Our sampling system pulls broth out of bioreactors and sends it to the analysers, but cells clog them. Cell culture labs keep asking for a benchtop module that takes the cells out on the way. We'd build about 20 a year in our own workshop, for systems we install ourselves, so aim for 9,000 euros each in parts and labour. From one sample I need at least 5 mL of cell-free liquid within 5 minutes of the broth arriving, using no more than 25 mL of broth. The module then sends the liquid on against up to 2 bar, and flushes itself and blows itself empty before the next sample.

The bench is open front and back. You get 450 mm of width, 500 mm of depth with the covers shut (our cable plugs not counted) and 550 mm of height. Two people have to lift it, so keep it under 20 kg. The system controller gives 24 V DC and up to 17 W through two M12 cables with 17 pins each, and it does all the thinking. Site air is 4.8 to 6.9 bar in a 6 mm tube. Sample, cleaner, purge gas, waste and filtrate run in 1/8 inch tube. Sample, cleaner and gas normally come at 2.1 bar, but some sites will send purge gas at 6.9 bar by mistake, and that must not burst anything.

Lab technicians look after it, not fitters. They must be able to see it working and swap whatever clogs or wears in the broth path without tools. Opening a cover has to stop all movement, with no restart until someone resets it. A leak has to stay inside, 200 mL at least, and be reported. Enclosure to IP 20.

**Design reasoning**

### Getting 5 mL past the cells

5 mL in 5 minutes is 1 mL/min. At a gentle 50 L/m²h that needs 12 cm² of membrane.

| Way to remove cells | At the brief's limits | Result |
|---|---|---|
| Disc filter, 25 mm | at 5% cells, 5 mL leaves 0.25 cm³ on 4.9 cm²: a 0.5 mm cake | new disc every sample |
| Centrifuge | clean liquid must be lifted off a pellet automatically | too much mechanism for the price |
| Hollow fibre module, 20 cm² | broth sweeps along the membrane | chosen |

Two opposed 20 mL syringes push the broth to and fro through the fibres, and a third syringe draws the filtrate. A 60 mm stroke at 20 mm bore holds 18.9 mL; 50 mm at 12.5 mm bore holds 6.1 mL. Bought syringes serve as cheap, replaceable pump chambers.

### A push that must not burst the membrane

The bought module is rated at 4 bar. That limit settles the broth drives.

| Broth drive | Worst pressure or power | Result |
|---|---|---|
| Two more steppers like the filtrate one | about 20 W in all; each stalls at 45 N, 1.5 bar × 314 mm² = 47 N needed | over 17 W and too weak |
| Plain 20 mm air cylinder at 4.8 bar | 151 N on 314 mm² = 4.8 bar | over the module's rating |
| Same cylinder at 2.7 bar | fluid valves get 49 N, need 64 N | needs a second regulator |
| Differential cylinder, 15 mm rod | 177 mm² × 0.48 MPa = 85 N, or 2.7 bar | chosen |

The rod side stays under air while the ram works, and one valve feeds or vents the cap side. Even against a full vacuum on the filtrate side, the membrane sees 3.7 bar. It would reach 4 bar if the air regulator let 5.3 bar through, so before release the air side needs a relief valve set below that, which isn't in the model yet. A 15 mm syringe would see 4.8 bar, so the wide syringe is also a safety part.

An oil damper in each body sets the speed both ways: 52 N of pull at 5 N s/mm gives 10 mm/s.

Filtrate needs metering, which air does badly at 0.2 mm/s. A NEMA 11 stepper with a through-going screw moves 0.0127 mm a step, or 1.6 µL. Its stall makes 45 N / 123 mm² = 3.7 bar, which a check valve keeps from the module.

| Axis | Needs | Has |
|---|---|---|
| Broth ram | 1.5 bar × 314 mm² + 14 N damper = 61 N, plus plunger friction | 85 − 14 N seals = 71 N |
| Filtrate | 2 bar × 123 mm² = 25 N, plus plunger friction | 31 N rated |
| Fluid valve | 64 N open spring | 226 mm² × 0.48 MPa − 12 N seals = 97 N |
| Guard hinge | 1.6 kg × 9.81 × 0.12 m = 1.9 N m | 4 N m friction |

Seal friction and the 1.5 bar are estimates. The 10 N left for a broth plunger and 6 N for the filtrate plunger must be checked against their measured friction. Each ram runs on a size 9 ball rail. The damper's 50 N acts 27 mm above the ram's axis: 1.35 N m, or about 71 N at the ends of its 19 mm steel block, against a 1.86 kN rating.

### Lying syringes, standing filter

Standing drives, with the syringes on top, would put wet joints above cylinders and wiring. So the drives lie in front, the syringes point rearward, and every wet joint comes over one drip tray. The fibre module is 245 mm long. Only 172 mm lies between crossbar and rear panel. Crosswise, with its two end connectors, it would fill 267 of the 280 mm between the side plates and leave no room for the tubes' bends. It therefore stands upright in a clear housing, which sets the height.

The crossbar holds the barrels and passes their thrust to two 6 mm pins. At 200 N they see 200 / 57 mm² = 3.5 MPa. A 6 mm acrylic plate closes the barrel flanges in and carries the fibre module in two snap clips. Together these form the cassette. Plungers drop into T-slots in the yokes, so no fastener joins drive to syringe.

The 8 mm base plate carries everything. Windows under the tray and drives take out about 0.7 kg.

### Six valves and a purge path

Waste, filtrate and sample each pass a seat on the way to a syringe. Gas and cleaner enter a purge gallery, which reaches the filter's shell and, through the wash valve, the broth side. Springs shut the valves with 51 N, so a power or air failure closes every line.

For the 6.9 bar gas mistake, a relieving regulator on the rear panel, preset to 2.5 bar, stands ahead of the gas filter. A relief valve alone would leave the filter and the gas valve's chamber at the full 6.9 bar, as they lie ahead of it. It backs the regulator up: it sits on the gallery, opens at 3 bar and spills into the tray. If the regulator fails, gas enters through a 1.6 mm passage (2.0 mm² at 7.9 bar absolute) and leaves by a 3 mm bore (7.1 mm² at 4 bar absolute), so the outlet can pass more, provided it lifts fully.

### Twenty a year: no moulds

| Pieces | Material | Process |
|---|---|---|
| Base, drive plates and bodies, yokes, crossbar, motor bracket | aluminium 6061-T6, black anodised | milled |
| End caps | same | turned |
| Foot blocks, manifolds, air block, post foot | 6061-T6 | milled, drilled |
| Posts, guard rail | 6061-T6 | sawn, drilled, tapped |
| Hinge backing, spring cover, foot strips | 6061-T6 | laser cut |
| Side plates, cross member, deck | aluminium 5052-H32, 3 mm | laser, brake except deck, red powder coat |
| Front feet, tray, rear panel, housing back, coupling tab | stainless 304, 1 to 3 mm | laser; all but the tab bent; tray welded |
| Pistons, glands | phosphor bronze | turned |
| Rods, air pipes | stainless 303 | turned; rods ground |
| Valve block; stems | PPSU; PTFE | milled; turned |
| Valve springs | stainless 304 | coiled |
| Clips, cable clamps | acetal | routed, milled |
| Housing panes, cassette plate | acrylic | routed |
| Guard panes, rear lid, splash cover | polycarbonate | routed |
| Interface board | FR4 | etched, placed, varnished |

Bends in the 3 mm sheet have a 4 mm inner radius. Front-foot holes near the bend are drilled after it. Galleries are straight drillings closed with plugs. Yokes, manifolds and guard posts each serve left and right from one drawing. Polycarbonate goes where hands knock it; the fixed housing can be acrylic.

Bought parts include syringes, fibre module, rails, dampers, stepper, solenoid valves, regulators, pressure sensors, Luer fittings and the hinge.

### Air, wires and liquid kept apart

Air enters at the rear, passes a regulator sealed at 4.8 bar and a dump valve, then feeds two manifolds of four solenoid valves. Most wires run under the base to a board on the left side plate, behind a splash cover. Liquid tubes stay over the tray.

Guard switch, rear cover switch and outside stop loop share one self-holding relay. Dropping it cuts every coil and the stepper, and vents the air.

### Building and servicing

Drives are built aside and bolted to the base, followed by manifolds, filtrate drive, side plates, rear panel, valve stack and housing. The cassette then goes in from the rear, as at every change: two thumb screws free the cover, four Luer connectors the tubes, two more thumb screws the cassette. The tray pulls out rearward after its sensor is unplugged.

### Against the brief

| Target | Verdict |
|---|---|
| 5 mL in 5 min | to be tested; 3.4 min at 1.47 mL/min, slower if the membrane fouls |
| 25 mL broth | to be tested; 18.9 mL swept, plus the lines |
| Send on at 2 bar | to be tested; 31 N is 2.5 bar before friction |
| Flush and blow empty | paths provided; to be tested |
| 450 × 500 × 550 mm | met: 404 × 476 × 484 over screw heads, plugs and the gas regulator's tube |
| 20 kg | to be weighed; 14 kg estimated, though the pieces add up nearer 16 kg |
| 24 V, 17 W | to be tested; coils 9.4, stepper 4.2, pressure and leak sensors 1.9 W leave 1.5 W for relay, switches and losses |
| Air, cable and tube connections | met; the purge gas filter ends in a Luer lock, so the gas line goes to the regulator, which takes 1/8 inch tube |
| Gas at 6.9 bar | to be tested with the regulator and the relief valve; the regulator is there to keep the gas filter and the gas valve's chamber at 2.5 bar |
| Visible working | met: drives through the clear guard, filter through the housing, syringes from above through the rear lid |
| Tool-free swap | met for syringes and filter; missed for the fluid valves' stems and seals, which need a key. Before release, the valve stack must be made to come out whole by hand, in exchange for a spare. To be worked out: a fastening without a key, and couplings for six air tubes, nine liquid and gas lines and three sensor leads that can't be mixed up |
| 200 mL leak, reported | volume met: 185 × 211 × 7.5 mm = 293 mL, with leak sensor; drips that run forward along plungers or filter clips to be tested |
| Stop on opening, manual reset | circuit provided; stopping distance to be tested, about 2 mm expected |
| IP 20 | met underneath and in front, not yet beside the base: the wire slot underneath is 11 mm wide, a 4 mm strip on each front foot leaves 14 − 4 = 10 mm to the guard, and beside the base 194 − 182 = 12 mm stay open. Play in the screw holes of the hinge's leaves and both panes, 2 × 0.25 + 2 × 0.5 mm, can make that 13.5 mm, so the base must grow by 2 mm on each side. A 22 mm slot, or the 14 mm ahead of a bare foot, would admit the 12.5 mm probe |
| 9,000 euros | not costed; served by no moulds, shared pieces and bought syringes; part prices and workshop hours are to be added up before release |

Still open: the sliding stem seals are no sterile barrier, so that must lie at the reactor; please confirm that your system has one there. At 4.2 bar, where the pressure switch trips, a ram gives only 60 N, less than the 61 N and friction above, and filters slower; if 5 mL then takes over 5 minutes, the switch must trip at a higher pressure. The yokes' M3 screws engage just 2.5 mm in the carriages, so they are set with thread lock. The model still lacks the air side's relief valve, the wider base and a valve stack that comes out whole by hand.

design.py (build123d, millimetres) builds the pieces and their assembly, and ends with product, the parts list, where each made piece names the folder of its shop programs. Its other words: bodies: what moves as one, the first standing still; joins: how the copies of a body hold; joints: a tree, each at 0 in the pose drawn; holds_by: the pair that keeps a setting, or hand, or load; flexible: thin and springy; stops: copies that meet at the end of a range; springs: their two ends; cables: drawn only; order: each copy with the way it comes from, and how far; show: about six seconds of the product at work; yearly: how many are made in a year; spec: the ratings, loads, sizes and flows of such a product; drives: what moves each axis; tools: tool points with their payload. Part 1 of 4:

FILE: design.py
"""Air-driven benchtop cell removal module of an automated bioreactor sampling system.

Two opposed syringes push broth to and fro through a hollow fibre module, and a third collects the filtrate.
x runs to the right, y rearward from the guard's front, z up from the bench.
"""

import math

from build123d import *


UP, DOWN, FRONT, REAR, LEFT, RIGHT = (0, 0, 1), (0, 0, -1), (0, -1, 0), (0, 1, 0), (-1, 0, 0), (1, 0, 0)
SIDES = (-1, 1)
STANDING = (Align.CENTER, Align.CENTER, Align.MIN)
HANGING = (Align.CENTER, Align.CENTER, Align.MAX)
BEHIND = (Align.CENTER, Align.MIN, Align.MIN)

# Threads and holes
PITCH = {2.5: 0.45, 3: 0.5, 4: 0.7, 5: 0.8, 6: 1.0, 6.35: 0.907, 8: 1.25, 14: 1.0}  # 6.35 is 1/4-28 UNF; 14 is fine
CORE = {3: 2.5, 4: 3.3, 5: 4.2, 6: 5.0, 6.35: 5.5, 8: 6.8, 14: 13}
CLEAR = {2.5: 2.9, 3: 3.4, 4: 4.5}
PANE_HOLE, SMALL_PANE_HOLE = 5, 3.6  # M4 and M3 in plastic, with room for heat
CLINCH_HOLE = 5.4
SINK_M4 = 9.2
DOWEL_GRIP = 0.02  # a press-fit reamer is so much under size
DRILL_POINT = 118
G18 = 9.728  # G1/8
BUFFER_D, BUFFER_H = 10, 3

# Base plate and feet
BASE_T, BASE_TOP = 8, 43
BASE_UNDER = BASE_TOP - BASE_T
BASE_MID = BASE_TOP - BASE_T / 2
BASE_FRONT, BASE_HALF, BASE_NOTCH_X = 10, 182, 136
BAY_HALF = 140  # between the side plates
DEPTH = 430
FOOT_X, FOOT_W, FOOT_H, FOOT_T, FOOT_BEND, FOOT_TOE = 162, 50, 55, 3, 4, 23
FOOT_BLOCK_W, FOOT_BLOCK_D, FOOT_BLOCK_Z = 44, 20, 5
FOOT_SCREW_X, FOOT_LOW_SCREW_Z, FOOT_PORT_Z, FOOT_GALLERY_Y, FOOT_SLOT_W = 15, 12, (20, 34), 8.5, 12
FOOT_ELBOW_LEAN = 38
FOOT_STRIP_H, FOOT_STRIP_T = 9, 4
REAR_FOOT = (122, 412)
PIPE_D, PIPE_BORE, PIPE_Z, PIPE_SOCKET, PIPE_SPIGOT = 10, 3.5, 49, 8, 6
PIPE_GROOVE_D, PIPE_GROOVE_W, PIPE_GROOVE_AT = 5.6, 2, 3
WIRE_SLOT_X, WIRE_SLOT_Y, WIRE_SLOT = -109, 338, (116, 11)  # too narrow for the 12.5 mm probe
LEAD_HOLE, LEAD_HOLE_AT, SERVICE_HOLE_AT, MOTOR_HOLE_AT, TRUNK_HOLE = 10, (174, 86), (131, 367), (-28, 109.5), 16
GROMMET_D, GROMMET_BORE, GROMMET_LIP = 13, 7, 1
TRAY_WINDOW, TRAY_WINDOW_Y = (160, 170), 335  # with the tray out, a key reaches the valve block's screws through it
DRIVE_WINDOW, DRIVE_WINDOW_Y = (40, 140), 100  # saves weight under the drive plates
CLAMP_X, CLAMP_Y, CLAMP_SIZE, CLAMP_GAP, CLAMP_SCREW_X = -74, (185, 236), (72, 12, 11), (46, 6.5), 30

# Red frame
RED_T, RED_BEND = 3, 4
WING_Y, WING_HALF, WING_TOP, WING_R, CHEEK_Z, BAY_TOP = 150, 200, 324, 32, 32, 150
CHEEK_SCREW_Y = (180, 290, 390)
MEMBER_Y, MEMBER_H, MEMBER_LEG, MEMBER_SCREW_Y = 171, 28, 40, (18, 32)
MEMBER_Z = BAY_TOP - MEMBER_H / 2
DECK_HALF, DECK_TONGUE_HALF, DECK_Y = 99, 53, (42, 70, 126)

# Broth drives: differential air cylinders, about the axis at the body's front face
DRIVE_X, DRIVE_Y, AXIS_Z, STROKE = 78, 18, 71, 60
BODY_W, BODY_L, BODY_UNDER, HEAD_L, HEAD_TOP, TAIL_TOP, HEAD_R = 48, 110, 22, 50, 42, 36, 5
BORE, ROD_D = 20, 15  # the push is a little stronger than the pull, which keeps the broth above room pressure
PORT_Y, PORT_DEPTH = 10, 5.5
GALLERY_D, GALLERY_Z, RISER_X, ROD_PORT_Y = 5, 27, 16, 95  # open air way to the rod side
SCREW_PLUG_THREAD, SCREW_PLUG_CORE, SCREW_PLUG_L = 8, 7, 8  # M8 x 1, DIN 908
DAMPER_X, DAMPER_Z, DAMPER_D, DAMPER_L, DAMPER_THREAD, DAMPER_THREAD_L = 14.5, 27, 12, 84, 14, 8
DAMPER_HEAD, DAMPER_ROD_END, DAMPER_STUD, DAMPER_HOLE = (16, 5), 30, 21, 4.8
REED_POCKET, REED_POCKET_AT, REED_Y, REED_SCREW_Z = (82, 26, 8), (61, 6), (32, 90), 13
BODY_SCREWS = [(x, y) for x in (-17, 17) for y in (22, 88)]
DECK_SCREWS = [(14, 62), (14, 100)]
CAP_D, CAP_T, CAP_SPIGOT, CAP_PCD, CAP_HEAD = 40, 6, 8, 30, 6.2
BUFFER_SEAT = (9.6, 1)  # grips the buffer
CAP_SEAT, CAP_SEAT_L = 22, 13  # wider than the bore, so that the piston's seal goes in past the port
SPIGOT_PLAY, STATIC_GROOVE_DEPTH, STATIC_GROOVE_W, STATIC_GROOVE_AT = 0.05, 1.2, 2.1, 3.5
CAP_SPIGOT_D, CAP_GROOVE_D = CAP_SEAT - SPIGOT_PLAY, CAP_SEAT - 2 * STATIC_GROOVE_DEPTH
GLAND_SPIGOT_D, GLAND_GROOVE_D = BORE - SPIGOT_PLAY, BORE - 2 * STATIC_GROOVE_DEPTH
GLAND_T, GLAND_SPIGOT, GLAND_BORE = 8.5, 12, ROD_D + 0.05
ROD_SEAL, WIPER = (18.55, 2.7, 2.35), (17.7, 2, 6.3)  # groove: diameter, width, middle; the sliding seals are squeezed 11%
PISTON_Y, PISTON_D, PISTON_L, PISTON_GROOVE, PISTON_THREAD = CAP_SPIGOT - BUFFER_SEAT[1] + BUFFER_H, 19.9, 19, (16.45, 2.7, 7), 13.5
MAGNET_D, MAGNET_BORE, MAGNET_T, PILOT_D, PILOT_L, ROD_STUD = 17, 10, 3, 9.8, 2, 10
MAGNET_ROOM = MAGNET_T + 0.2  # the piston seats on the rod's pilot, never on the magnet
ROD_L, ROD_FLATS, ROD_FLAT_L, ROD_THREAD = 91.8, 12, 4.5, 11
ROD_NOSE_D, ROD_LEAD_IN = 14, 1.5  # the flats lie on a nose that passes inside the gland's seals
PLATE_W, PLATE_T, PLATE_Y, PLATE_SEAT = 68, 7, (-6, 212), 1
PLATE_SCREWS = [(x, y) for x in (-29.5, 29.5) for y in (42, 182)]
PLATE_PINS, PLATE_PIN_HOLE = [(29, 82), (29, 152)], 6.05
RAIL_Y, RAIL_L, RAIL_W, RAIL_H, RAIL_PITCH = 119, 90, 9, 6.5, 20  # size 9 miniature rail
RAIL_SEAT_W = RAIL_W + 0.06
CARRIAGE_Y, CARRIAGE_L, CARRIAGE_W, CARRIAGE_TOP, CARRIAGE_HOLES = 134, 28.9, 20, 10, (15, 10)
RAIL_SCREW_Y = [RAIL_Y + 5 + k * RAIL_PITCH for k in range(5)]
YOKE_Y = PISTON_Y + PISTON_L + MAGNET_ROOM + ROD_L
YOKE_L, YOKE_HALF, YOKE_TOP, YOKE_WEB, YOKE_SCREW_SEAT = 30, 13, 12, 19.8, 5.5
WALL_T, WALL_TOP, WALL_R = 11, 33, 3  # the yoke's front wall
YOKE_UNDER = BODY_UNDER - CARRIAGE_TOP
COUPLING_HOLE, COUPLING_HEAD, STOP_X, STOP_L = 6.6, 11, 19, 25
THUMB_DEPTH, THUMB_SLOT, THUMB_PLAY, STEM_PLAY, THUMB_LEAD_IN = 5, 2.3, 0.4, 0.6, 1.2  # T-slot for the plunger
DRIVE_VALVE, DRIVE_VALVE_Y, DRIVE_VALVE_SCREW, DRIVE_VALVE_PORT = (34, 46, 32), 27, 17, (12, 22)
SILENCER, SILENCER_NECK, SILENCER_AT = (13, 12), 7, (15, 4.5)

# Filtrate drive: a NEMA 11 stepper whose screw runs through it and meters the draw
FILTRATE_Y, FILTRATE_STROKE = 130, 50  # the motor's face
MOTOR_W, MOTOR_L, MOTOR_PILOT, MOTOR_HOLE_PITCH, MOTOR_THREAD_L = 28.2, 32, (22, 2), 23, 3.5
SCREW_D, SCREW_L, SCREW_STUD = 4.76, 100, 7  # 3/16 inch, its end M3
BRACKET_W, BRACKET_T, BRACKET_TOP, BRACKET_HOLE, BRACKET_HEAD, BRACKET_GRIP = 40, 10, 17, 8, 5, 5.5
BRACKET_PILOT, BRACKET_SCREW_X, BRACKET_PIN_X, BRACKET_PIN_HOLE, BRACKET_PIN_DEPTH, BRACKET_BUFFER_Z = (22.1, 3), 7, 15, 4.02, 5, -11
TAB_W, TAB_TOP, TAB_T, TAB_FLOAT, TAB_SLOT, TAB_NECK, TAB_DEPTH = 14, 10, 3, 0.4, 3.3, 9.6, 6  # the floating coupling
SHOE_Y, SHOE_L, SHOE_REACH, SHOE_SCREW_SEAT, SHOE_CARRIAGE_Y, SHOE_BUFFER_X = FILTRATE_Y + BRACKET_T + BUFFER_H, 38, 31, 3.5, 22, 12
SHOE_MAGNET, SHOE_MAGNET_X, REED_OFF = (6, 3), 25, 4  # each reed switch stands a little past its end of the stroke, off its dead middle
FILTRATE_RAIL_Y, FILTRATE_RAIL_Z, FILTRATE_CARRIAGE_Y = 141.5, BASE_TOP - PLATE_SEAT, SHOE_Y + SHOE_CARRIAGE_Y

# Centre post and junction box
POST_Y, POST_W, POST_D, POST_TOP, POST_SCREW_X, POST_SCREW_Z = 18, 20, 12, 158, 5, (138, 150)
POST_FOOT, POST_FOOT_SCREW = (60, 21, 6), (24, 5)
JUNCTION, JUNCTION_Y, JUNCTION_SCREW_X, PLUG, PLUG_X, PLUG_Z = (62, 42, 19), 34, 24, (12, 9, 10), 17, 13
TRUNK_Y = 64

# Valve banks
BANK_W, BANK_Y, BANK_L, BANK_H = 44, 96, 51, 23
STATION_Y, BANK_SCREW = (7.5, 19.5, 31.5, 43.5), (14, 37.5)
BANK_INLET_Y, BANK_GALLERY_Z, RAM_PORT_Y = 25.5, 15, 13.5
EXHAUST_GROOVE, EXHAUST_X, PILOT_SCREW_X = (4, 3), 8, 15
PILOT_BODY, PILOT_COIL, PILOT_COLLAR = (40, 10, 20), 10, 4
EXHAUST_AT = [(-134, 222), (131, 62)]

CROSSBAR_Y, CROSSBAR_HALF, CROSSBAR_D, CROSSBAR_H = 240, 112, 16, 47
ARCH_HALF, ARCH_H, ARCH_R = 97, 11, 6.5  # over the tray
CASSETTE_PIN_X, CASSETTE_SCREW_X, STANDOFF_X, STANDOFF_L = 104, (-39, 39), 96, 60
CASSETTE_PIN_HOLE, CASSETTE_PIN_DEPTH, BARREL_PLAY = 6.1, 10, 0.3
CASSETTE_T, CASSETTE_Z, CASSETTE_HALF, MAST_HALF = 6, (BASE_TOP + ARCH_H, 148, 440), 112, 85
BROTH_SYRINGE = dict(bore=20, barrel=21.6, length=94, flange=(37, 24), thumb=22, stem=18, plunger=104.5)  # 20 mL; so wide that a stalled ram can't burst the module
FILTRATE_SYRINGE = dict(bore=12.5, barrel=13.8, length=67, flange=(24, 15.5), thumb=15.5, stem=11, plunger=78.5)  # 5 mL, 6 mL when full
SYRINGES = [(-DRIVE_X, BROTH_SYRINGE), (0, FILTRATE_SYRINGE), (DRIVE_X, BROTH_SYRINGE)]
FLANGE_T, THUMB_T, RIB_T = 2, 2, 1.2
LUER_THREAD, LUER_GRIP, LUER_COLLAR, LUER_CONE, LUER_DEPTH, LUER_GAP = 7.8, 7.5, 9.8, 4, 9.5, 0.5  # 6% Luer lock, ISO 80369-7
TEE_L, CONNECTOR_L, CHECK_D, CHECK_L = 28, 11, 12, 17
FILTER_X, FILTER_OFF, FILTER_Z, FILTER_D, FILTER_PORT, FILTER_BRANCH = 12, 16, (165, 410), 9, 30, 15
MAST_WINDOW, MAST_NOTCH_H, MAST_NOTCH_X = (34, 290), 18, (51, 68)  # the module stands in it, over the tray, with room to undo its connectors
CLIP_T, CLIP_W, CLIP_BASE, CLIP_SCREW_X, CLIP_ARM, CLIP_MOUTH, CLIP_SLOT = 8, 54, 8, 22, 1.5, 7.8, 3
CLIP_Z = (FILTER_Z[0] + 48, FILTER_Z[1] - 48)  # just inside the module's two shoulders
RETURN_X, FILTRATE_X, PURGE_X, TUBE_Z = -36, 50, 67, (104, 118, 126)

# Fluid valves, which hang on the rear panel over the tray; heights from their underside
STACK_Z, STACK_L, STACK_D, STACK_BACK, VALVE_PITCH, VALVE_LIFT = 60, 130, 36, 8, 20, 2
VALVES = ["gas", "waste", "filtrate", "cleaner", "wash", "sample"]
VALVE_X = [VALVE_PITCH * (k - 2.5) for k in range(len(VALVES))]
VALVE_AT = dict(zip(VALVES, VALVE_X))
WET_H, AIR_H, COVER_T = 30, 33, 3
STACK_SCREWS = [(x, y) for x in (-40, 40) for y in (-11.5, 11.5)]
COVER_SCREWS = STACK_SCREWS + [(0, y) for _, y in STACK_SCREWS[:2]]
STACK_PINS, STACK_PIN_HOLE, STACK_PIN_DEPTH, STACK_MOUNT_X = [(-20, 11), (59, 11)], 4.02, 7, 50
LIQUID_THREAD, LIQUID_PORT_DEPTH, PASSAGE_D, FEED_D, WASH_D, PURGE_D = 6.35, 10, 1.6, 2, 3, 4  # 1/4-28 flat-bottom ports
PURGE_Z, LINE_Z, WASH_Z, CHAMBER_D, CHAMBER_Z, SEAT_D = 5, 10, 20, 6, 17, 3.6
REAR_PORT_Z = {"waste": LINE_Z, "filtrate": LINE_Z, "gas": WASH_Z, "cleaner": WASH_Z, "sample": LINE_Z}
PURGE_VALVES = ["gas", "cleaner", "wash"]  # their seats open into the purge gallery, which the gas sweeps from end to end
SYRINGE_VALVES = ["waste", "filtrate", "sample"]  # their chambers lead to the left, middle and right syringe
SENSOR_D, SENSOR_L, SENSOR_LEAD_AT = 14, 24, 19.5
RELIEF_D, RELIEF_L, RELIEF_BORE, SPOUT_D, SPOUT_REACH, SPOUT_AT = 12, 24, 3, 5, 10, 9  # the purge gallery's relief valve
STEM_D, STEM_LIP_D, STEM_TIP_D, STEM_NOSE_D, STEM_NECK_L, STEM_L = 5.9, 5.4, 4, 1.8, 7.5, 28.5
STEM_GROOVE, STEM_GROOVE_AT = (4.3, 1.4), (9.2, 20.5)
VALVE_BORE, VALVE_GUIDE, PILOT_PORT_Z, WEEP = 18, 10, 12, (3, 1.5)
VALVE_PISTON_D, VALVE_PISTON_L, VALVE_PISTON_GROOVE, VALVE_PIN_D = 17.8, 6, (15.35, 2, 3), (10.5, 3)
SPRING_D, SPRING_WIRE, SPRING_COILS, SPRING_FREE = 14, 1.5, 3.5, 21  # 51 N shut, 64 N open
CONE = math.tan(math.radians(90 - DRILL_POINT / 2))
SEAT_Z = CHAMBER_Z - (CHAMBER_D - SEAT_D) / 2 * CONE
STEM_Z = SEAT_Z - (SEAT_D - STEM_NOSE_D) / 2
SPRING_L = round(WET_H + AIR_H - STEM_Z - STEM_L - VALVE_PISTON_L, 2)

# Rear bay
TRAY, TRAY_Y, TRAY_T, TRAY_BEND = (188, 214, 9), 339, 1.5, 1.5  # its rear end stands out of the panel, as a grip and under the ports
TRACK_DEPTH, TRACK_PLAY, TRACK_R = 2, 0.5, 3.5
TRAY_Z = BASE_TOP - TRACK_DEPTH
PANEL_T, PANEL_BEND, PANEL_LEG, PANEL_PORT_HOLE, TRAY_GATE = 1.5, 1.5, 22, 11, (191, 52.5)
PANEL_SCREW_X, PANEL_SIDE_Z, PANEL_SIDE_SCREW_Z, PANEL_SCREW_IN = (-106, 106), (50, 134), (62, 122), 14
SOCKET_X, SOCKET_Z, SOCKET_HOLE = -102, (86, 112), 16.2
AIR_X, AIR_Z, REGULATOR, REGULATOR_SCREW = 112, 62, (34, 32, 34), 11
GAS_REGULATOR, GAS_PORT_X, GAS_SCREW_X, GAS_Z, GAS_FILTER_L = (46, 18, 24), 17, 8, 128, 36
GAS_X = VALVE_AT["gas"] + GAS_PORT_X  # the gas regulator's outlet stands over the gas filter
DUMP_Y, DUMP, DUMP_SCREW_Y, DUMP_OUTLET_X, DUMP_OUTLET_Z = 296, (26, 44, 32), (10, 34), 7, 14
LEAK_AT, LEAK_SOCKET_Z, LEAK_SOCKET_HOLE, LEAK_PLUG_TURN, LEAK_PLUG_ARM = (-78, 431), 104, 10.2, 15.5, 24
LID_SCREW_X = 100
COVER_SWITCH, COVER_MAGNET, COVER_SWITCH_Y, COVER_SWITCH_PITCH, COVER_SWITCH_GAP = (12, 28, 12), (12, 28, 6), 392, 18, 3
BOARD, BOARD_R, BOARD_AT, BOARD_GAP, BOARD_HOLE, BOARD_HOLE_IN = (120, 78, 1.6), 2, (279, 52), 10, 3.2, 4.5
SPLASH_T, SPLASH_GAP = 2, 35
BOARD_HOLES = [(x, y) for x in (BOARD_HOLE_IN, BOARD[0] - BOARD_HOLE_IN) for y in (BOARD_HOLE_IN, BOARD[1] - BOARD_HOLE_IN)]
HEADER_ROW, HEADER_H = 8, 6
COIL_HEADER_X = [13 + 7.5 * k for k in range(11)]
PRESSURE_HEADER, COVER_HEADER, LEAK_HEADER = (96.5, HEADER_ROW), (106, HEADER_ROW), (108, 20)
TRUNK_HEADER, MOTOR_HEADER = (20.75, 36), (41.25, 36)
SENSOR_HEADERS = [(x, 72) for x in (88, 96, 104)]
SOCKET_HEADERS = [(97, z - BOARD_AT[1]) for z in SOCKET_Z]

# Tall housing
PANE = 6
HOUSING_D, HOUSING_TOP, HOUSING_LIP = 100, 482, 2
HOUSING_HALF = BAY_HALF - PANE
HOUSING_PLAY = 0.8  # each side of front, top and back, for the thickness of the side panes
HOUSING_POST = (12, 20)
HOUSING_POST_X = HOUSING_HALF - HOUSING_POST[0] / 2
BACK_T, BACK_BEND, BACK_LEG = 1, 1, 22
STUD_SHOULDER, STUD_HEAD, BACK_LIFT = (5.5, 1.6), (8.5, 2.4), 9  # DIN 923 M4
BACK_Y = WING_Y + HOUSING_D - BACK_T
HOUSING_POST_Y = (WING_Y + PANE + HOUSING_POST[1] / 2, BACK_Y - HOUSING_POST[1] / 2)
HOUSING_SCREW_Z, HOUSING_SIDE_SCREW_Z = (185, 315, 445), (170, 300, 430)
STUD_Z = HOUSING_SCREW_Z[::2]
LID_Y = (BACK_Y + 3, DEPTH)
LID_SCREW_Y = (BACK_Y + PANEL_SCREW_IN, DEPTH - PANEL_SCREW_IN)

# Guard and hinge
GUARD_HALF, GUARD_Z, GUARD_TOP = 200, 45, 210
GUARD_D = WING_Y - BUFFER_H
GUARD_UNDER = GUARD_TOP - PANE
GUARD_POST, GUARD_RAIL = (16, 12), 12
GUARD_POST_X = GUARD_HALF - PANE - GUARD_POST[0] / 2
GUARD_POST_Y = PANE + GUARD_POST[1] / 2
GUARD_SCREW_Z, GUARD_SIDE_SCREW_Z, GUARD_EDGE_SCREW_Y = (76, 126, 176), (60, 110, 160), (75, 135)
RAIL_SCREW_X, RAIL_TOP_SCREW_X, CORNER_SCREW_IN, CORNER_SCREW_Z = (-162, 0, 162), 80, 3, 191
ACTUATOR, ACTUATOR_Z, ACTUATOR_SCREW_X = (28, 18, 16), 187, 9  # behind the rail, 12 above the guard's switch
GUARD_BUFFER = (195, 60)
HINGE_L, HINGE_T, KNUCKLE_D, HINGE_SCREW_X, HINGE_LEAVES, HINGE_SCREWS = 102, 2, 8, 42, (16, 24), (10, 18)
HINGE_Y, HINGE_Z, GUARD_SWING = WING_Y - KNUCKLE_D / 2, GUARD_TOP + KNUCKLE_D / 2, 90
BACKING_H, BACKING_T, BACKING_SCREW_Z = 48, 6, (190, HINGE_Z + HINGE_SCREWS[0])

# Tubes, fittings and wires
AIR_TUBE, LIQUID_TUBE, LEAD = 4, 3.2, 2.4  # the liquid runs in 1/8 inch FEP tube
PILOT_LANES, PILOT_CROSSINGS, PILOT_Z = (115, 119.5, 124), (400.5, 405, 409.5), 135  # clear of the cassette's way out
FITTING_L, ELBOW_H, ELBOW_REACH, NUT_L, LONG_NUT_L, INLET_L = 12, 12, 14, 9, 22, 14


# ---------------------------------------------------------------- features


def at(point, way, x=None):
    """A place whose z axis points out of a face."""
    return Plane(point, x_dir=x, z_dir=way).location


def turned(*outline):
    """The half section, as (diameter, z), of a round piece."""
    with BuildSketch(Plane.XZ) as half:
        Polygon(*[(d / 2, z) for d, z in outline], align=None)
    return half.sketch


def drilled(d, depth):
    """A blind hole that ends in the drill's point."""
    with BuildPart() as drill:
        revolve(turned((0, 0), (0, -depth - d / 2 * CONE), (d, -depth), (d, 0)), Axis.Z)
    add(drill.part, mode=Mode.SUBTRACT)


def bored(d, depth):
    """A hole with a flat floor."""
    Cylinder(d / 2, depth, align=HANGING, mode=Mode.SUBTRACT)


def tapped(d, depth):
    """A blind thread, drilled two and a half pitches deeper."""
    drilled(CORE[d], depth + 2.5 * PITCH[d])
    bored(d, depth)


def lead_in(d, size):
    Cone(d / 2 - 0.1, d / 2 + size, size + 0.1, align=HANGING, mode=Mode.SUBTRACT)


def ring_groove(d, width, z, outside):
    """A seal's groove between two diameters, about the z axis."""
    revolve(turned((d, z - width / 2), (outside, z - width / 2), (outside, z + width / 2), (d, z + width / 2)), Axis.Z, mode=Mode.SUBTRACT)


def bend(plane, length, t, r):
    """The quarter round of a right-angled bend: its legs leave along the plane's x and y from the outer corner at its origin."""
    with BuildSketch(plane) as zone:
        with Locations((r + t, r + t)):
            Circle(r + t)
            Circle(r, mode=Mode.SUBTRACT)
        Rectangle(r + t, r + t, align=Align.MIN, mode=Mode.INTERSECT)
    extrude(zone.sketch, amount=length / 2, both=True, dir=plane.z_dir)


def span(u0, u1, v0, v1, mode=Mode.ADD):
    """A rectangle by its edges."""
    with Locations(((u0 + u1) / 2, (v0 + v1) / 2)):
        Rectangle(abs(u1 - u0), abs(v1 - v0), mode=mode)


def holes(d, spots):
    if spots:
        with Locations(*spots):
            Circle(d / 2, mode=Mode.SUBTRACT)


def mirrored(x, ys):
    return [(s * x, y) for s in SIDES for y in ys]


# ---------------------------------------------------------------- base and feet

DRIVE_PLATE_SCREWS = [(s * DRIVE_X + x, DRIVE_Y + y) for s in SIDES for x, y in PLATE_SCREWS]
DRIVE_PLATE_PINS = [(s * DRIVE_X + x, DRIVE_Y + y) for s in SIDES for x, y in PLATE_PINS]
CASSETTE_PINS = mirrored(CASSETTE_PIN_X, [CROSSBAR_Y + CROSSBAR_D / 2])
POST_FOOT_SCREWS = mirrored(POST_FOOT_SCREW[0], [BASE_FRONT + POST_FOOT_SCREW[1]])
LEAD_HOLES = [*mirrored(LEAD_HOLE_AT[0], [LEAD_HOLE_AT[1]]), SERVICE_HOLE_AT, MOTOR_HOLE_AT]
JUNCTION_SCREWS = mirrored(JUNCTION_SCREW_X, [TRUNK_Y])
BRACKET_SCREWS, BRACKET_PINS = (mirrored(x, [FILTRATE_Y + BRACKET_T / 2]) for x in (BRACKET_SCREW_X, BRACKET_PIN_X))
FILTRATE_RAIL_SCREWS = [(0, FILTRATE_RAIL_Y + y - RAIL_Y) for y in RAIL_SCREW_Y]
FILTRATE_REED_Y = (SHOE_Y + WALL_T / 2 - REED_OFF, SHOE_Y + WALL_T / 2 + FILTRATE_STROKE + REED_OFF)
CLAMP_SCREWS = [(CLAMP_X + x, y) for x, y in mirrored(CLAMP_SCREW_X, CLAMP_Y)]
BANK_SCREWS = [(s * FOOT_X + x, y) for s in SIDES for x, y in mirrored(BANK_SCREW[0], [BANK_Y + BANK_SCREW[1]])]
DUMP_SCREWS = [(AIR_X, DUMP_Y + y) for y in DUMP_SCREW_Y]
FOOT_SEAT_Y = FOOT_TOE + FOOT_BLOCK_D
PANEL_Y = DEPTH - PANEL_T
STACK_Y = PANEL_Y - STACK_BACK - STACK_D / 2


def make_base_plate():
    """Its top lies on z = 0. A sunk seat lines up the filtrate rail with the motor's two dowels, and a sunk track guides the tray."""
    with BuildPart() as base:
        with BuildSketch() as plan:
            span(-BASE_NOTCH_X, BASE_NOTCH_X, BASE_FRONT, FOOT_SEAT_Y)
            span(-BASE_HALF, BASE_HALF, FOOT_SEAT_Y, WING_Y - 1)
            span(-BAY_HALF, BAY_HALF, WING_Y - 1, PANEL_Y)
            fillet(plan.vertices(), 3.5)
            with Locations((WIRE_SLOT_X, WIRE_SLOT_Y)):
                SlotOverall(*WIRE_SLOT, rotation=90, mode=Mode.SUBTRACT)
            with Locations((0, TRAY_WINDOW_Y)):
                RectangleRounded(*TRAY_WINDOW, 10, mode=Mode.SUBTRACT)
            with Locations(*mirrored(DRIVE_X, [DRIVE_WINDOW_Y])):
                RectangleRounded(*DRIVE_WINDOW, 10, mode=Mode.SUBTRACT)
            holes(LEAD_HOLE, LEAD_HOLES)
            holes(TRUNK_HOLE, [(0, TRUNK_Y)])
            holes(CLEAR[4], BANK_SCREWS + DUMP_SCREWS + BRACKET_SCREWS)
            holes(4, DRIVE_PLATE_SCREWS + POST_FOOT_SCREWS + JUNCTION_SCREWS + CLAMP_SCREWS)  # M4
            holes(3, FILTRATE_RAIL_SCREWS + [(SHOE_MAGNET_X + REED_SCREW_Z, y) for y in FILTRATE_REED_Y])  # M3
            holes(5, EXHAUST_AT)  # M5
            holes(8, mirrored(REAR_FOOT[0], [REAR_FOOT[1]]))  # M8
            holes(6 - DOWEL_GRIP, CASSETTE_PINS + DRIVE_PLATE_PINS)  # reamed
            holes(4 - DOWEL_GRIP, BRACKET_PINS)  # reamed
        extrude(amount=-BASE_T)
        with BuildSketch():
            with Locations((0, FILTRATE_RAIL_Y + RAIL_L / 2)):
                SlotCenterToCenter(RAIL_L + 1, RAIL_SEAT_W, rotation=90)
        extrude(amount=-PLATE_SEAT, mode=Mode.SUBTRACT)
        with BuildSketch():
            with Locations((0, TRAY_Y)):
                RectangleRounded(TRAY[0] + 2 * TRACK_PLAY, TRAY[1] + 2 * TRACK_PLAY, TRACK_R)
        extrude(amount=-TRACK_DEPTH, mode=Mode.SUBTRACT)
        with Locations(*BRACKET_PINS):
            lead_in(4 - DOWEL_GRIP, 0.4)
        with Locations(*CASSETTE_PINS, *DRIVE_PLATE_PINS):
            lead_in(6 - DOWEL_GRIP, 0.4)
        edge = -BASE_T / 2
        with Locations(*[at((s * FOOT_X + x * FOOT_SCREW_X, FOOT_SEAT_Y, edge), FRONT) for s in SIDES for x in SIDES],
                       *[at((s * BAY_HALF, y, edge), (s, 0, 0)) for s in SIDES for y in CHEEK_SCREW_Y],
                       *[at((x, PANEL_Y, edge), REAR) for x in PANEL_SCREW_X]):
            tapped(4, 9)
    return base.part


def make_front_foot():
    """The heel's outer corner lies on the x axis."""
    zone = FOOT_BEND + FOOT_T
    with BuildPart() as foot:
        bend(Plane((0, 0, 0), FRONT, LEFT), FOOT_W, FOOT_T, FOOT_BEND)
        with BuildSketch() as toe:
            span(-FOOT_W / 2, FOOT_W / 2, -FOOT_TOE, -zone)
            fillet(toe.vertices().group_by(Axis.Y)[0], 5)
        extrude(amount=FOOT_T)
        with BuildSketch(Plane.XZ) as leg:
            span(-FOOT_W / 2, FOOT_W / 2, zone, FOOT_H)
            fillet(leg.vertices().group_by(Axis.Y)[-1], 3)
            holes(CLEAR[4], mirrored(FOOT_SCREW_X, [BASE_MID, FOOT_LOW_SCREW_Z]))
            with Locations((0, sum(FOOT_PORT_Z) / 2)):
                SlotCenterToCenter(FOOT_PORT_Z[1] - FOOT_PORT_Z[0], FOOT_SLOT_W, rotation=90, mode=Mode.SUBTRACT)
        extrude(amount=FOOT_T)
    return foot.part


def make_foot_strip():
    """Narrows the gap between a front foot and the guard. Drawn in the foot's place, its back on y = 0"""
    with BuildPart() as strip:
        with BuildSketch(Plane.XZ):
            with Locations((0, BASE_MID)):
                RectangleRounded(FOOT_W, FOOT_STRIP_H, 2)
            holes(CLEAR[4], mirrored(FOOT_SCREW_X, [BASE_MID]))
            with Locations((0, sum(FOOT_PORT_Z) / 2)):
                SlotCenterToCenter(FOOT_PORT_Z[1] - FOOT_PORT_Z[0], FOOT_SLOT_W, rotation=90, mode=Mode.SUBTRACT)
        extrude(amount=FOOT_STRIP_T)
    return strip.part


def pipe_socket():
    drilled(PIPE_SOCKET, PIPE_SPIGOT + 1)
    lead_in(PIPE_SOCKET, 0.5)


def make_foot_block():
    """Shares the pipe's air between the rod side and the drive valve"""
    with BuildPart() as block:
        with Locations((0, 0, FOOT_BLOCK_Z)):
            Box(FOOT_BLOCK_W, FOOT_BLOCK_D, FOOT_H - FOOT_BLOCK_Z, align=BEHIND)
        with Locations(at((0, FOOT_GALLERY_Y, FOOT_BLOCK_Z), DOWN)):
            drilled(CORE[5], PIPE_Z - FOOT_BLOCK_Z + 1)
            bored(5, 6.5)
        with Locations(*[at((0, 0, z), FRONT) for z in FOOT_PORT_Z]):
            drilled(CORE[5], FOOT_GALLERY_Y)
            bored(5, PORT_DEPTH)
        with Locations(at((0, FOOT_BLOCK_D, PIPE_Z), REAR)):
            pipe_socket()
            drilled(PIPE_BORE, FOOT_BLOCK_D - FOOT_GALLERY_Y)
        with Locations(*[at((s * FOOT_SCREW_X, 0, BASE_MID), FRONT) for s in SIDES]):
            bored(CLEAR[4], FOOT_BLOCK_D)
        with Locations(*[at((s * FOOT_SCREW_X, 0, FOOT_LOW_SCREW_Z), FRONT) for s in SIDES]):
            tapped(4, 8.5)
    return block.part


PIPE_L = BANK_Y - FOOT_SEAT_Y - 0.4
PIPE_END_D = PIPE_SOCKET - 0.08


def make_air_pipe():
    end, half = PIPE_L / 2 + PIPE_SPIGOT, PIPE_L / 2
    with BuildPart() as pipe:
        revolve(turned((PIPE_BORE, -end), (PIPE_END_D - 1, -end), (PIPE_END_D, 0.5 - end), (PIPE_END_D, -half), (PIPE_D, -half),
                       (PIPE_D, half), (PIPE_END_D, half), (PIPE_END_D, end - 0.5), (PIPE_END_D - 1, end), (PIPE_BORE, end)), Axis.Z)
        for s in SIDES:
            ring_groove(PIPE_GROOVE_D, PIPE_GROOVE_W, s * (half + PIPE_GROOVE_AT), PIPE_D)
    return pipe.part


def make_manifold():
    """The upper gallery feeds four solenoid valves; the two grooves are their exhausts. The pipe gets its air only from the first valve, by the lower side port. It serves either side."""
    z = PIPE_Z - BASE_TOP
    with BuildPart() as manifold:
        Box(BANK_W, BANK_L, BANK_H, align=BEHIND)
        with Locations(*[(s * EXHAUST_X, 0, BANK_H - EXHAUST_GROOVE[1]) for s in SIDES]):
            Box(EXHAUST_GROOVE[0], BANK_L, EXHAUST_GROOVE[1], align=BEHIND, mode=Mode.SUBTRACT)
        with Locations(at((0, 0, z), FRONT)):
            pipe_socket()
            drilled(PIPE_BORE, RAM_PORT_Y + 1)
        with Locations(at((0, BANK_L, BANK_GALLERY_Z), REAR)):
            drilled(CORE[5], BANK_L - STATION_Y[0] + 1.5)
            bored(5, PORT_DEPTH)
        with Locations(*[at((s * BANK_W / 2, y, height), (s, 0, 0)) for s in SIDES for y, height in ((BANK_INLET_Y, BANK_GALLERY_Z), (RAM_PORT_Y, z))]):
            drilled(CORE[5], BANK_W / 2)
            bored(5, 6.5)
        with Locations(*[(0, y, BANK_H) for y in STATION_Y]):
            drilled(CORE[3], BANK_H - BANK_GALLERY_Z)
        with Locations(*[(x, y, BANK_H) for x, y in mirrored(PILOT_SCREW_X, STATION_Y)]):
            tapped(3, 6.5)
        with Locations(*[at((s * BANK_SCREW[0], BANK_SCREW[1], 0), DOWN) for s in SIDES]):
            tapped(4, 9.5)
    return manifold.part


def make_cable_clamp():
    """Holds the wires up under the base"""
    length, width, height = CLAMP_SIZE
    with BuildPart() as clamp:
        Box(length, width, height, align=STANDING)
        fillet(clamp.edges().filter_by(Axis.Z), 2)
        with Locations((0, 0, height)):
            Box(CLAMP_GAP[0], width, CLAMP_GAP[1], align=HANGING, mode=Mode.SUBTRACT)
        with GridLocations(2 * CLAMP_SCREW_X, 1, 2, 1):
            Hole(CLEAR[4] / 2)
    return clamp.part


# ---------------------------------------------------------------- red frame


LID_Z = BAY_TOP - PANE
COVER_SWITCH_Z = LID_Z - COVER_MAGNET[2] - COVER_SWITCH_GAP - COVER_SWITCH[2] / 2
COVER_SWITCH_SCREW_Y = [COVER_SWITCH_Y + s * COVER_SWITCH_PITCH / 2 for s in SIDES]


def side_plate():
    """A wing that faces the front and a cheek that runs rearward; the outer corner between them lies on the z axis."""
    zone, step = RED_BEND + RED_T, HOUSING_D + 1
    with BuildPart() as plate:
        bend(Plane.XY.offset((CHEEK_Z + WING_TOP) / 2), WING_TOP - CHEEK_Z, RED_T, RED_BEND)
        with BuildSketch(Plane.XZ) as wing:
            span(zone, WING_HALF - BAY_HALF, CHEEK_Z, WING_TOP)
            low, high = wing.vertices().group_by(Axis.X)[-1].sort_by(Axis.Y)
            fillet(high, WING_R)
            fillet(low, 5)
        extrude(amount=-RED_T)
        with BuildSketch(Plane.YZ) as cheek:
            span(zone, step, BAY_TOP, WING_TOP)
            span(zone, DEPTH - WING_Y, CHEEK_Z, BAY_TOP)
            fillet(cheek.vertices().filter_by(lambda v: v.X > zone + 1), 8)
            holes(CLEAR[4], [(y - WING_Y, BASE_MID) for y in CHEEK_SCREW_Y])
            holes(CLEAR[4], [(y - WING_Y, z) for y in HOUSING_POST_Y for z in HOUSING_SIDE_SCREW_Z[:2]])
            holes(CLEAR[4], [(MEMBER_Y + y - WING_Y, MEMBER_Z) for y in MEMBER_SCREW_Y])
            holes(PANE_HOLE, [(DEPTH - PANEL_SCREW_IN - WING_Y, z) for z in PANEL_SIDE_SCREW_Z])
        extrude(amount=RED_T)
    return plate.part


def make_side_plate_right():
    """With two holes for the rear cover's switch."""
    with BuildPart() as plate:
        add(side_plate())
        with Locations(*[at((0, y - WING_Y, COVER_SWITCH_Z), LEFT) for y in COVER_SWITCH_SCREW_Y]):
            bored(CLEAR[3], RED_T)
    return plate.part


def make_side_plate_left():
    """Mirrored, with four holes for the board."""
    with BuildPart() as plate:
        add(side_plate())
        mirror(about=Plane.YZ, mode=Mode.REPLACE)
        with Locations(*[at((0, BOARD_AT[0] + y - WING_Y, BOARD_AT[1] + z), RIGHT) for y, z in BOARD_HOLES]):
            bored(CLEAR[3], RED_T)
    return plate.part


def make_cross_member():
    """A channel between the cheeks; the middle of its front face is the origin."""
    zone = RED_BEND + RED_T
    with BuildPart() as member:
        with BuildSketch(Plane.XZ):
            Rectangle(2 * (BAY_HALF - zone), MEMBER_H)
            holes(PANE_HOLE + 0.5, mirrored(STANDOFF_X, [0]))
        extrude(amount=-RED_T)
        for s in SIDES:
            bend(Plane((s * BAY_HALF, 0, 0), (-s, 0, 0), (0, 0, -s)), MEMBER_H, RED_T, RED_BEND)
            with BuildSketch(Plane.YZ.offset(s * BAY_HALF)) as leg:
                span(zone, MEMBER_LEG, -MEMBER_H / 2, MEMBER_H / 2)
                fillet(leg.vertices().group_by(Axis.X)[-1], 3)
                holes(CLINCH_HOLE, [(y, 0) for y in MEMBER_SCREW_Y])
            extrude(amount=-s * RED_T)
    return member.part


DECK_HOLES = [(s * (DRIVE_X + x), DRIVE_Y + y) for s in SIDES for x, y in DECK_SCREWS]


def make_drive_deck():
    """Ties the two drives together above the filtrate motor."""
    with BuildPart() as deck:
        with BuildSketch() as plan:
            span(-DECK_TONGUE_HALF, DECK_TONGUE_HALF, *DECK_Y[:2])
            span(-DECK_HALF, DECK_HALF, *DECK_Y[1:])
            fillet(plan.vertices(), 2)
            holes(CLEAR[4], DECK_HOLES)
        extrude(amount=RED_T)
    return deck.part


# ---------------------------------------------------------------- broth drives

CAP_SCREWS = [(CAP_PCD / 2 * math.cos(math.radians(a)), CAP_PCD / 2 * math.sin(math.radians(a))) for a in (45, 135, 225, 315)]
REED_FLOOR = BODY_W / 2 - REED_POCKET[2]


def make_drive_body_right():
    """The inner port feeds the cap side. The outer one leads up and along the gallery to the rod side. The damper lies beside the gallery."""
    with BuildPart() as body:
        with Locations((0, 0, -BODY_UNDER)):
            Box(BODY_W, BODY_L, BODY_UNDER + TAIL_TOP, align=BEHIND)
            Box(BODY_W, HEAD_L, BODY_UNDER + HEAD_TOP, align=BEHIND)
        fillet(body.edges().filter_by(Axis.Y).group_by(Axis.Z)[-1], HEAD_R)
        with BuildSketch(Plane.YZ.offset(-BODY_W / 2)):  # brings the reed switches near the magnet
            with Locations(REED_POCKET_AT):
                RectangleRounded(*REED_POCKET[:2], 4.5)
        extrude(amount=REED_POCKET[2], mode=Mode.SUBTRACT)
        with Locations(at((0, 0, 0), FRONT)):
            bored(BORE, BODY_L)
            bored(CAP_SEAT, CAP_SEAT_L)
            lead_in(CAP_SEAT, 0.8)
        with Locations(at((0, CAP_SEAT_L, 0), FRONT), at((0, BODY_L, 0), REAR)):
            lead_in(BORE, 0.8)
        for y, way in ((0, FRONT), (BODY_L, REAR)):
            with Locations(*[at((x, y, z), way) for x, z in CAP_SCREWS]):
                tapped(3, 6.5)
        with Locations(at((0, 0, GALLERY_Z), FRONT)):
            bored(GALLERY_D, BODY_L)
            drilled(SCREW_PLUG_CORE, SCREW_PLUG_L + 7)
            bored(SCREW_PLUG_THREAD, SCREW_PLUG_L + 2)
        with Locations(at((0, BODY_L, GALLERY_Z), REAR)):
            bored(6, 7.5)
        with Locations(at((-DAMPER_X, BODY_L, DAMPER_Z), REAR)):
            drilled(CORE[DAMPER_THREAD], DAMPER_L + 1)
            bored(DAMPER_THREAD, DAMPER_THREAD_L + 2)
            lead_in(DAMPER_THREAD, 0.3)
        for point, way, depth in (((-BODY_W / 2, PORT_Y, 0), LEFT, BODY_W / 2 - 7), ((BODY_W / 2, PORT_Y, 0), RIGHT, BODY_W / 2 - RISER_X)):
            with Locations(at(point, way)):
                drilled(CORE[5], depth)
                bored(5, PORT_DEPTH)
        for point, way, depth in (((RISER_X, PORT_Y, HEAD_TOP), UP, HEAD_TOP + 1), ((BODY_W / 2, PORT_Y, GALLERY_Z), RIGHT, BODY_W / 2 - 1),
                                  ((0, ROD_PORT_Y, TAIL_TOP), UP, TAIL_TOP - 7)):  # drillings that plugs close
            with Locations(at(point, way)):
                drilled(CORE[5], depth)
                bored(5, PORT_DEPTH)
        with Locations(*[(0, DRIVE_VALVE_Y + s * DRIVE_VALVE_SCREW, HEAD_TOP) for s in SIDES],
                       *[at((-REED_FLOOR, y, REED_SCREW_Z), LEFT) for y in REED_Y]):
            tapped(3, 7)
        with Locations(*[(x, y, TAIL_TOP) for x, y in DECK_SCREWS], *[at((x, y, -BODY_UNDER), DOWN) for x, y in BODY_SCREWS]):
            tapped(4, 8.5)
    return body.part


def make_drive_body_left():
    with BuildPart() as body:
        add(make_drive_body_right())
        mirror(about=Plane.YZ, mode=Mode.REPLACE)
    return body.part


def flange_screw_holes(thickness):
    with Locations(*[(x, y, thickness) for x, y in CAP_SCREWS]):
        bored(CLEAR[3], thickness)
        bored(CAP_HEAD, thickness - 2.5)


def make_end_cap():
    """Its flange seats on z = 0."""
    with BuildPart() as cap:
        revolve(turned((0, -CAP_SPIGOT), (CAP_SPIGOT_D - 1, -CAP_SPIGOT), (CAP_SPIGOT_D, 0.5 - CAP_SPIGOT), (CAP_SPIGOT_D, 0), (CAP_D, 0),
                       (CAP_D, CAP_T - 1), (CAP_D - 2, CAP_T), (0, CAP_T)), Axis.Z)
        ring_groove(CAP_GROOVE_D, STATIC_GROOVE_W, -STATIC_GROOVE_AT, CAP_SEAT)
        with Locations(at((0, 0, -CAP_SPIGOT), DOWN)):
            bored(*BUFFER_SEAT)
        flange_screw_holes(CAP_T)
    return cap.part


def make_gland():
    """The rod's plain bush, with a seal and a wiper"""
    with BuildPart() as gland:
        revolve(turned((GLAND_BORE + 1, -GLAND_SPIGOT), (GLAND_SPIGOT_D - 1, -GLAND_SPIGOT), (GLAND_SPIGOT_D, 0.5 - GLAND_SPIGOT), (GLAND_SPIGOT_D, 0), (CAP_D, 0),
                       (CAP_D, GLAND_T - 1), (CAP_D - 2, GLAND_T), (GLAND_BORE, GLAND_T), (GLAND_BORE, 0.5 - GLAND_SPIGOT)), Axis.Z)
        ring_groove(GLAND_GROOVE_D, STATIC_GROOVE_W, -STATIC_GROOVE_AT, BORE)
        for groove in (ROD_SEAL, WIPER):
            ring_groove(*groove, ROD_D)
        flange_screw_holes(GLAND_T)
    return gland.part


def make_piston():
    """Its crown lies on z = 0"""
    with BuildPart() as piston:
        revolve(turned((0, 0), (PISTON_D - 1, 0), (PISTON_D, 0.5), (PISTON_D, PISTON_L - 0.5), (PISTON_D - 1, PISTON_L), (0, PISTON_L)), Axis.Z)
        ring_groove(*PISTON_GROOVE, BORE)
        with Locations((0, 0, PISTON_L)):
            tapped(6, PISTON_THREAD)
            bored(PILOT_D, PILOT_L)
            lead_in(PILOT_D, 0.4)
    return piston.part


ROD_PILOT_D, ROD_RELIEF = PILOT_D - 0.04, (4.7, 2)


def make_piston_rod():
    """Its stud is set in the piston with thread lock, and its ground length ends in tapers that open the gland's seals. The shoulder behind the magnet lies on z = 0"""
    seat, nose = -MAGNET_ROOM - PILOT_L, ROD_L - ROD_FLAT_L
    end = seat - ROD_STUD
    with BuildPart() as rod:
        revolve(turned((0, end), (4.6, end), (6, end + 0.7), (6, seat), (ROD_PILOT_D - 0.8, seat), (ROD_PILOT_D, seat + 0.4), (ROD_PILOT_D, 0),
                       (ROD_NOSE_D, 0), (ROD_D, ROD_LEAD_IN), (ROD_D, nose - ROD_LEAD_IN), (ROD_NOSE_D, nose),
                       (ROD_NOSE_D, ROD_L - 0.5), (ROD_NOSE_D - 1, ROD_L), (0, ROD_L)), Axis.Z)
        ring_groove(ROD_RELIEF[0], ROD_RELIEF[1], seat - ROD_RELIEF[1] / 2, 7)
        with Locations((0, 0, ROD_L)):
            tapped(5, ROD_THREAD)
            with GridLocations(ROD_FLATS + 2, 1, 2, 1):  # spanner flats
                Box(2, ROD_D, ROD_FLAT_L, align=HANGING, mode=Mode.SUBTRACT)
    return rod.part


def make_drive_plate():
    """Sunk seats line up body and rail. Its underside lies on z = 0."""
    with BuildPart() as plate:
        with BuildSketch() as plan:
            span(-PLATE_W / 2, PLATE_W / 2, *PLATE_Y)
            fillet(plan.vertices(), 3)
            holes(CLEAR[4], PLATE_SCREWS + BODY_SCREWS)
            holes(3, [(0, y) for y in RAIL_SCREW_Y])  # M3
            holes(PLATE_PIN_HOLE, PLATE_PINS[:1])
            with Locations(PLATE_PINS[1]):
                SlotCenterToCenter(2, PLATE_PIN_HOLE, rotation=90, mode=Mode.SUBTRACT)
        extrude(amount=PLATE_T)
        with BuildSketch(Plane.XY.offset(PLATE_T)) as seats:
            span(-BODY_W / 2 - 0.1, BODY_W / 2 + 0.1, PLATE_Y[0], RAIL_Y - 1)
            fillet(seats.vertices().group_by(Axis.Y)[-1], 4.5)
            span(-RAIL_SEAT_W / 2, RAIL_SEAT_W / 2, *PLATE_Y)
        extrude(amount=-PLATE_SEAT, mode=Mode.SUBTRACT)
        with Locations(*[at((x, y, 0), DOWN) for x, y in BODY_SCREWS]):
            lead_in(CLEAR[4], (SINK_M4 - CLEAR[4]) / 2)
        with Locations(at((*PLATE_PINS[0], 0), DOWN)):
            lead_in(PLATE_PIN_HOLE, 0.4)
    return plate.part


YOKE_SCREWS, SHOE_SCREWS = ([(x * CARRIAGE_HOLES[0] / 2, middle + y * CARRIAGE_HOLES[1] / 2) for x in SIDES for y in SIDES] for middle in (CARRIAGE_Y - YOKE_Y, SHOE_CARRIAGE_Y))


def open_seat(width, y, depth):
    """A round seat about the y axis, open to the top."""
    with BuildSketch(Plane.XZ.offset(-y)) as seat:
        Circle(width / 2)
        span(-width / 2, width / 2, 0, YOKE_TOP)
    extrude(seat.sketch, amount=depth, dir=REAR, mode=Mode.SUBTRACT)


def yoke_blank(sides, under, top, length, screws, screw_seat, syringe):
    """A front wall, and a nose with a T-slot. The plunger's thumb plate drops in from above, its ribs at any angle."""
    floor = length - THUMB_DEPTH
    with BuildSketch(Plane.XZ) as wall:
        span(*sides, -under, top)
        fillet(wall.vertices(), WALL_R)
    extrude(wall.sketch, amount=WALL_T, dir=REAR)
    with Locations((0, 0, -under)):
        Box(2 * YOKE_HALF, length, under + YOKE_TOP, align=BEHIND)
    open_seat(syringe["thumb"] + THUMB_PLAY, floor, THUMB_SLOT)
    open_seat(syringe["stem"] + STEM_PLAY, floor, THUMB_DEPTH)
    middle, half = floor + THUMB_SLOT / 2, THUMB_SLOT / 2 + THUMB_LEAD_IN
    with BuildSketch(Plane.YZ) as vee:
        Polygon((middle - half, YOKE_TOP), (middle, YOKE_TOP - half), (middle + half, YOKE_TOP), align=None)
    extrude(vee.sketch, amount=YOKE_HALF, both=True, mode=Mode.SUBTRACT)
    with Locations(*[(x, y, top) for x, y in screws]):
        bored(CLEAR[3], top + under)
        bored(CAP_HEAD, top - screw_seat)

def make_yoke():
    """Rides on the carriage and floats on the rod's shoulder screw. Its wall takes the stop screw, and the damper's rod on either side"""
    with BuildPart() as yoke:
        yoke_blank((-BODY_W / 2, BODY_W / 2), YOKE_UNDER, WALL_TOP, YOKE_L, YOKE_SCREWS, YOKE_SCREW_SEAT, BROTH_SYRINGE)
        with Locations(at((0, YOKE_L, 0), REAR)):
            bored(COUPLING_HOLE, YOKE_L)
            bored(COUPLING_HEAD, YOKE_L - YOKE_WEB)
        with Locations(at((STOP_X, 0, 0), FRONT)):
            bored(4, WALL_T)  # M4
        with Locations(*[at((s * DAMPER_X, 0, DAMPER_Z), FRONT) for s in SIDES]):
            bored(DAMPER_HOLE, WALL_T)
    return yoke.part


# ---------------------------------------------------------------- filtrate drive and centre post

AXIS_H = AXIS_Z - BASE_TOP


SHOE_UNDER = AXIS_Z - FILTRATE_RAIL_Z - CARRIAGE_TOP
MOTOR_SCREWS = mirrored(MOTOR_HOLE_PITCH / 2, [s * MOTOR_HOLE_PITCH / 2 for s in SIDES])


def make_motor_bracket():
    """The motor seats on y = 0, about the y axis. Its foot is cut square to that face, and stands on two dowels"""
    with BuildPart() as bracket:
        with BuildSketch(Plane.XZ) as outline:
            span(-BRACKET_W / 2, BRACKET_W / 2, -AXIS_H, BRACKET_TOP)
            fillet(outline.vertices().group_by(Axis.Y)[-1], WALL_R)
            holes(BRACKET_HOLE, [(0, 0)])
            holes(CLEAR[2.5], MOTOR_SCREWS)
        extrude(amount=-BRACKET_T)
        with Locations(at((0, 0, 0), FRONT)):
            bored(*BRACKET_PILOT)
            lead_in(BRACKET_PILOT[0], 0.3)
        with Locations(*[at((x, BRACKET_T, z), REAR) for x, z in MOTOR_SCREWS]):
            bored(BRACKET_HEAD, BRACKET_T - BRACKET_GRIP)
        with Locations(*[at((s * BRACKET_SCREW_X, BRACKET_T / 2, -AXIS_H), DOWN) for s in SIDES]):
            tapped(4, 9)
        with Locations(at((-BRACKET_PIN_X, BRACKET_T / 2, -AXIS_H), DOWN)):
            drilled(BRACKET_PIN_HOLE, BRACKET_PIN_DEPTH)
            lead_in(BRACKET_PIN_HOLE, 0.4)
        with BuildSketch(Plane.XY.offset(-AXIS_H)):
            with Locations((BRACKET_PIN_X, BRACKET_T / 2)):
                SlotCenterToCenter(2, BRACKET_PIN_HOLE)
        extrude(amount=BRACKET_PIN_DEPTH, mode=Mode.SUBTRACT)
    return bracket.part


def make_coupling_tab():
    """Locked on the end of the motor's screw. It floats in the yoke's T-slot, and its flanks keep the screw from turning"""
    with BuildPart() as tab:
        with BuildSketch() as plan:
            Circle(TAB_W / 2)
            span(-TAB_W / 2, TAB_W / 2, 0, TAB_TOP)
            fillet(plan.vertices().group_by(Axis.Y)[-1], 1.5)
            holes(3, [(0, 0)])  # M3
        extrude(amount=TAB_T)
    return tab.part


def make_filtrate_yoke():
    """Rides on its carriage. A second T-slot takes the coupling tab, and its wall reaches out with a magnet over the reed switches"""
    with BuildPart() as yoke:
        yoke_blank((-YOKE_HALF, SHOE_REACH), SHOE_UNDER, YOKE_TOP, SHOE_L, SHOE_SCREWS, SHOE_SCREW_SEAT, FILTRATE_SYRINGE)
        open_seat(TAB_NECK, 0, TAB_DEPTH)
        open_seat(TAB_W + 2 * TAB_FLOAT, TAB_DEPTH - TAB_SLOT, TAB_SLOT)
        with Locations(at((SHOE_MAGNET_X, WALL_T / 2, -SHOE_UNDER), DOWN)):
            drilled(SHOE_MAGNET[0] + 0.1, SHOE_MAGNET[1])
    return yoke.part


POST_Z = BASE_TOP + POST_FOOT[2]


def make_centre_post():
    """Carries the guard's switch."""
    with BuildPart() as post:
        Box(POST_W, POST_D, POST_TOP - POST_Z, align=STANDING)
        with Locations(*[at((x, -POST_D / 2, z - POST_Z), FRONT) for x, z in mirrored(POST_SCREW_X, POST_SCREW_Z)]):
            bored(CLEAR[3], POST_D)
        with Locations(*[at((s * POST_SCREW_X, 0, 0), DOWN) for s in SIDES]):
            tapped(4, 8.5)
    return post.part


POST_SEAT_Y = POST_Y + POST_D / 2 - BASE_FRONT


def make_post_foot():
    with BuildPart() as foot:
        Box(*POST_FOOT, align=BEHIND)
        fillet(foot.edges().filter_by(Axis.Z), 2)
        with Locations(*mirrored(POST_FOOT_SCREW[0], [POST_FOOT_SCREW[1]]), *mirrored(POST_SCREW_X, [POST_SEAT_Y])):
            Hole(CLEAR[4] / 2)
        with Locations(*[at((s * POST_SCREW_X, POST_SEAT_Y, 0), DOWN) for s in SIDES]):
            lead_in(CLEAR[4], (SINK_M4 - CLEAR[4]) / 2)
    return foot.part


# ---------------------------------------------------------------- cassette


def make_crossbar():
    """Takes the barrels and their flanges, bridges the tray, and passes their thrust to two pins in the base."""
    with BuildPart() as bar:
        with BuildSketch(Plane.XZ):
            span(-CROSSBAR_HALF, CROSSBAR_HALF, 0, CROSSBAR_H)
            RectangleRounded(2 * ARCH_HALF, 2 * ARCH_H, ARCH_R, mode=Mode.SUBTRACT)
        extrude(amount=-CROSSBAR_D)
        for x, syringe in SYRINGES:
            with BuildSketch(Plane.XZ):
                with Locations((x, AXIS_H)):
                    SlotOverall(syringe["flange"][0] + 0.4, syringe["flange"][1] + 0.4)
            extrude(amount=-FLANGE_T, mode=Mode.SUBTRACT)
            with Locations(at((x, 0, AXIS_H), FRONT)):
                bored(syringe["barrel"] + BARREL_PLAY, CROSSBAR_D)
        with Locations(*[at((x, 0, AXIS_H), FRONT) for x in CASSETTE_SCREW_X]):
            tapped(4, 8.5)
        with Locations(at((-CASSETTE_PIN_X, CROSSBAR_D / 2, 0), DOWN)):
            drilled(CASSETTE_PIN_HOLE, CASSETTE_PIN_DEPTH)
            lead_in(CASSETTE_PIN_HOLE, 0.8)
        with BuildSketch():
            with Locations((CASSETTE_PIN_X, CROSSBAR_D / 2)):
                SlotCenterToCenter(3, CASSETTE_PIN_HOLE)
        extrude(amount=CASSETTE_PIN_DEPTH, mode=Mode.SUBTRACT)
    return bar.part


SIDE_PORT_Z = (FILTER_Z[0] + FILTER_PORT, FILTER_Z[1] - FILTER_PORT)
CLIP_SCREWS = [(FILTER_X + x, z) for x, z in mirrored(CLIP_SCREW_X, CLIP_Z)]
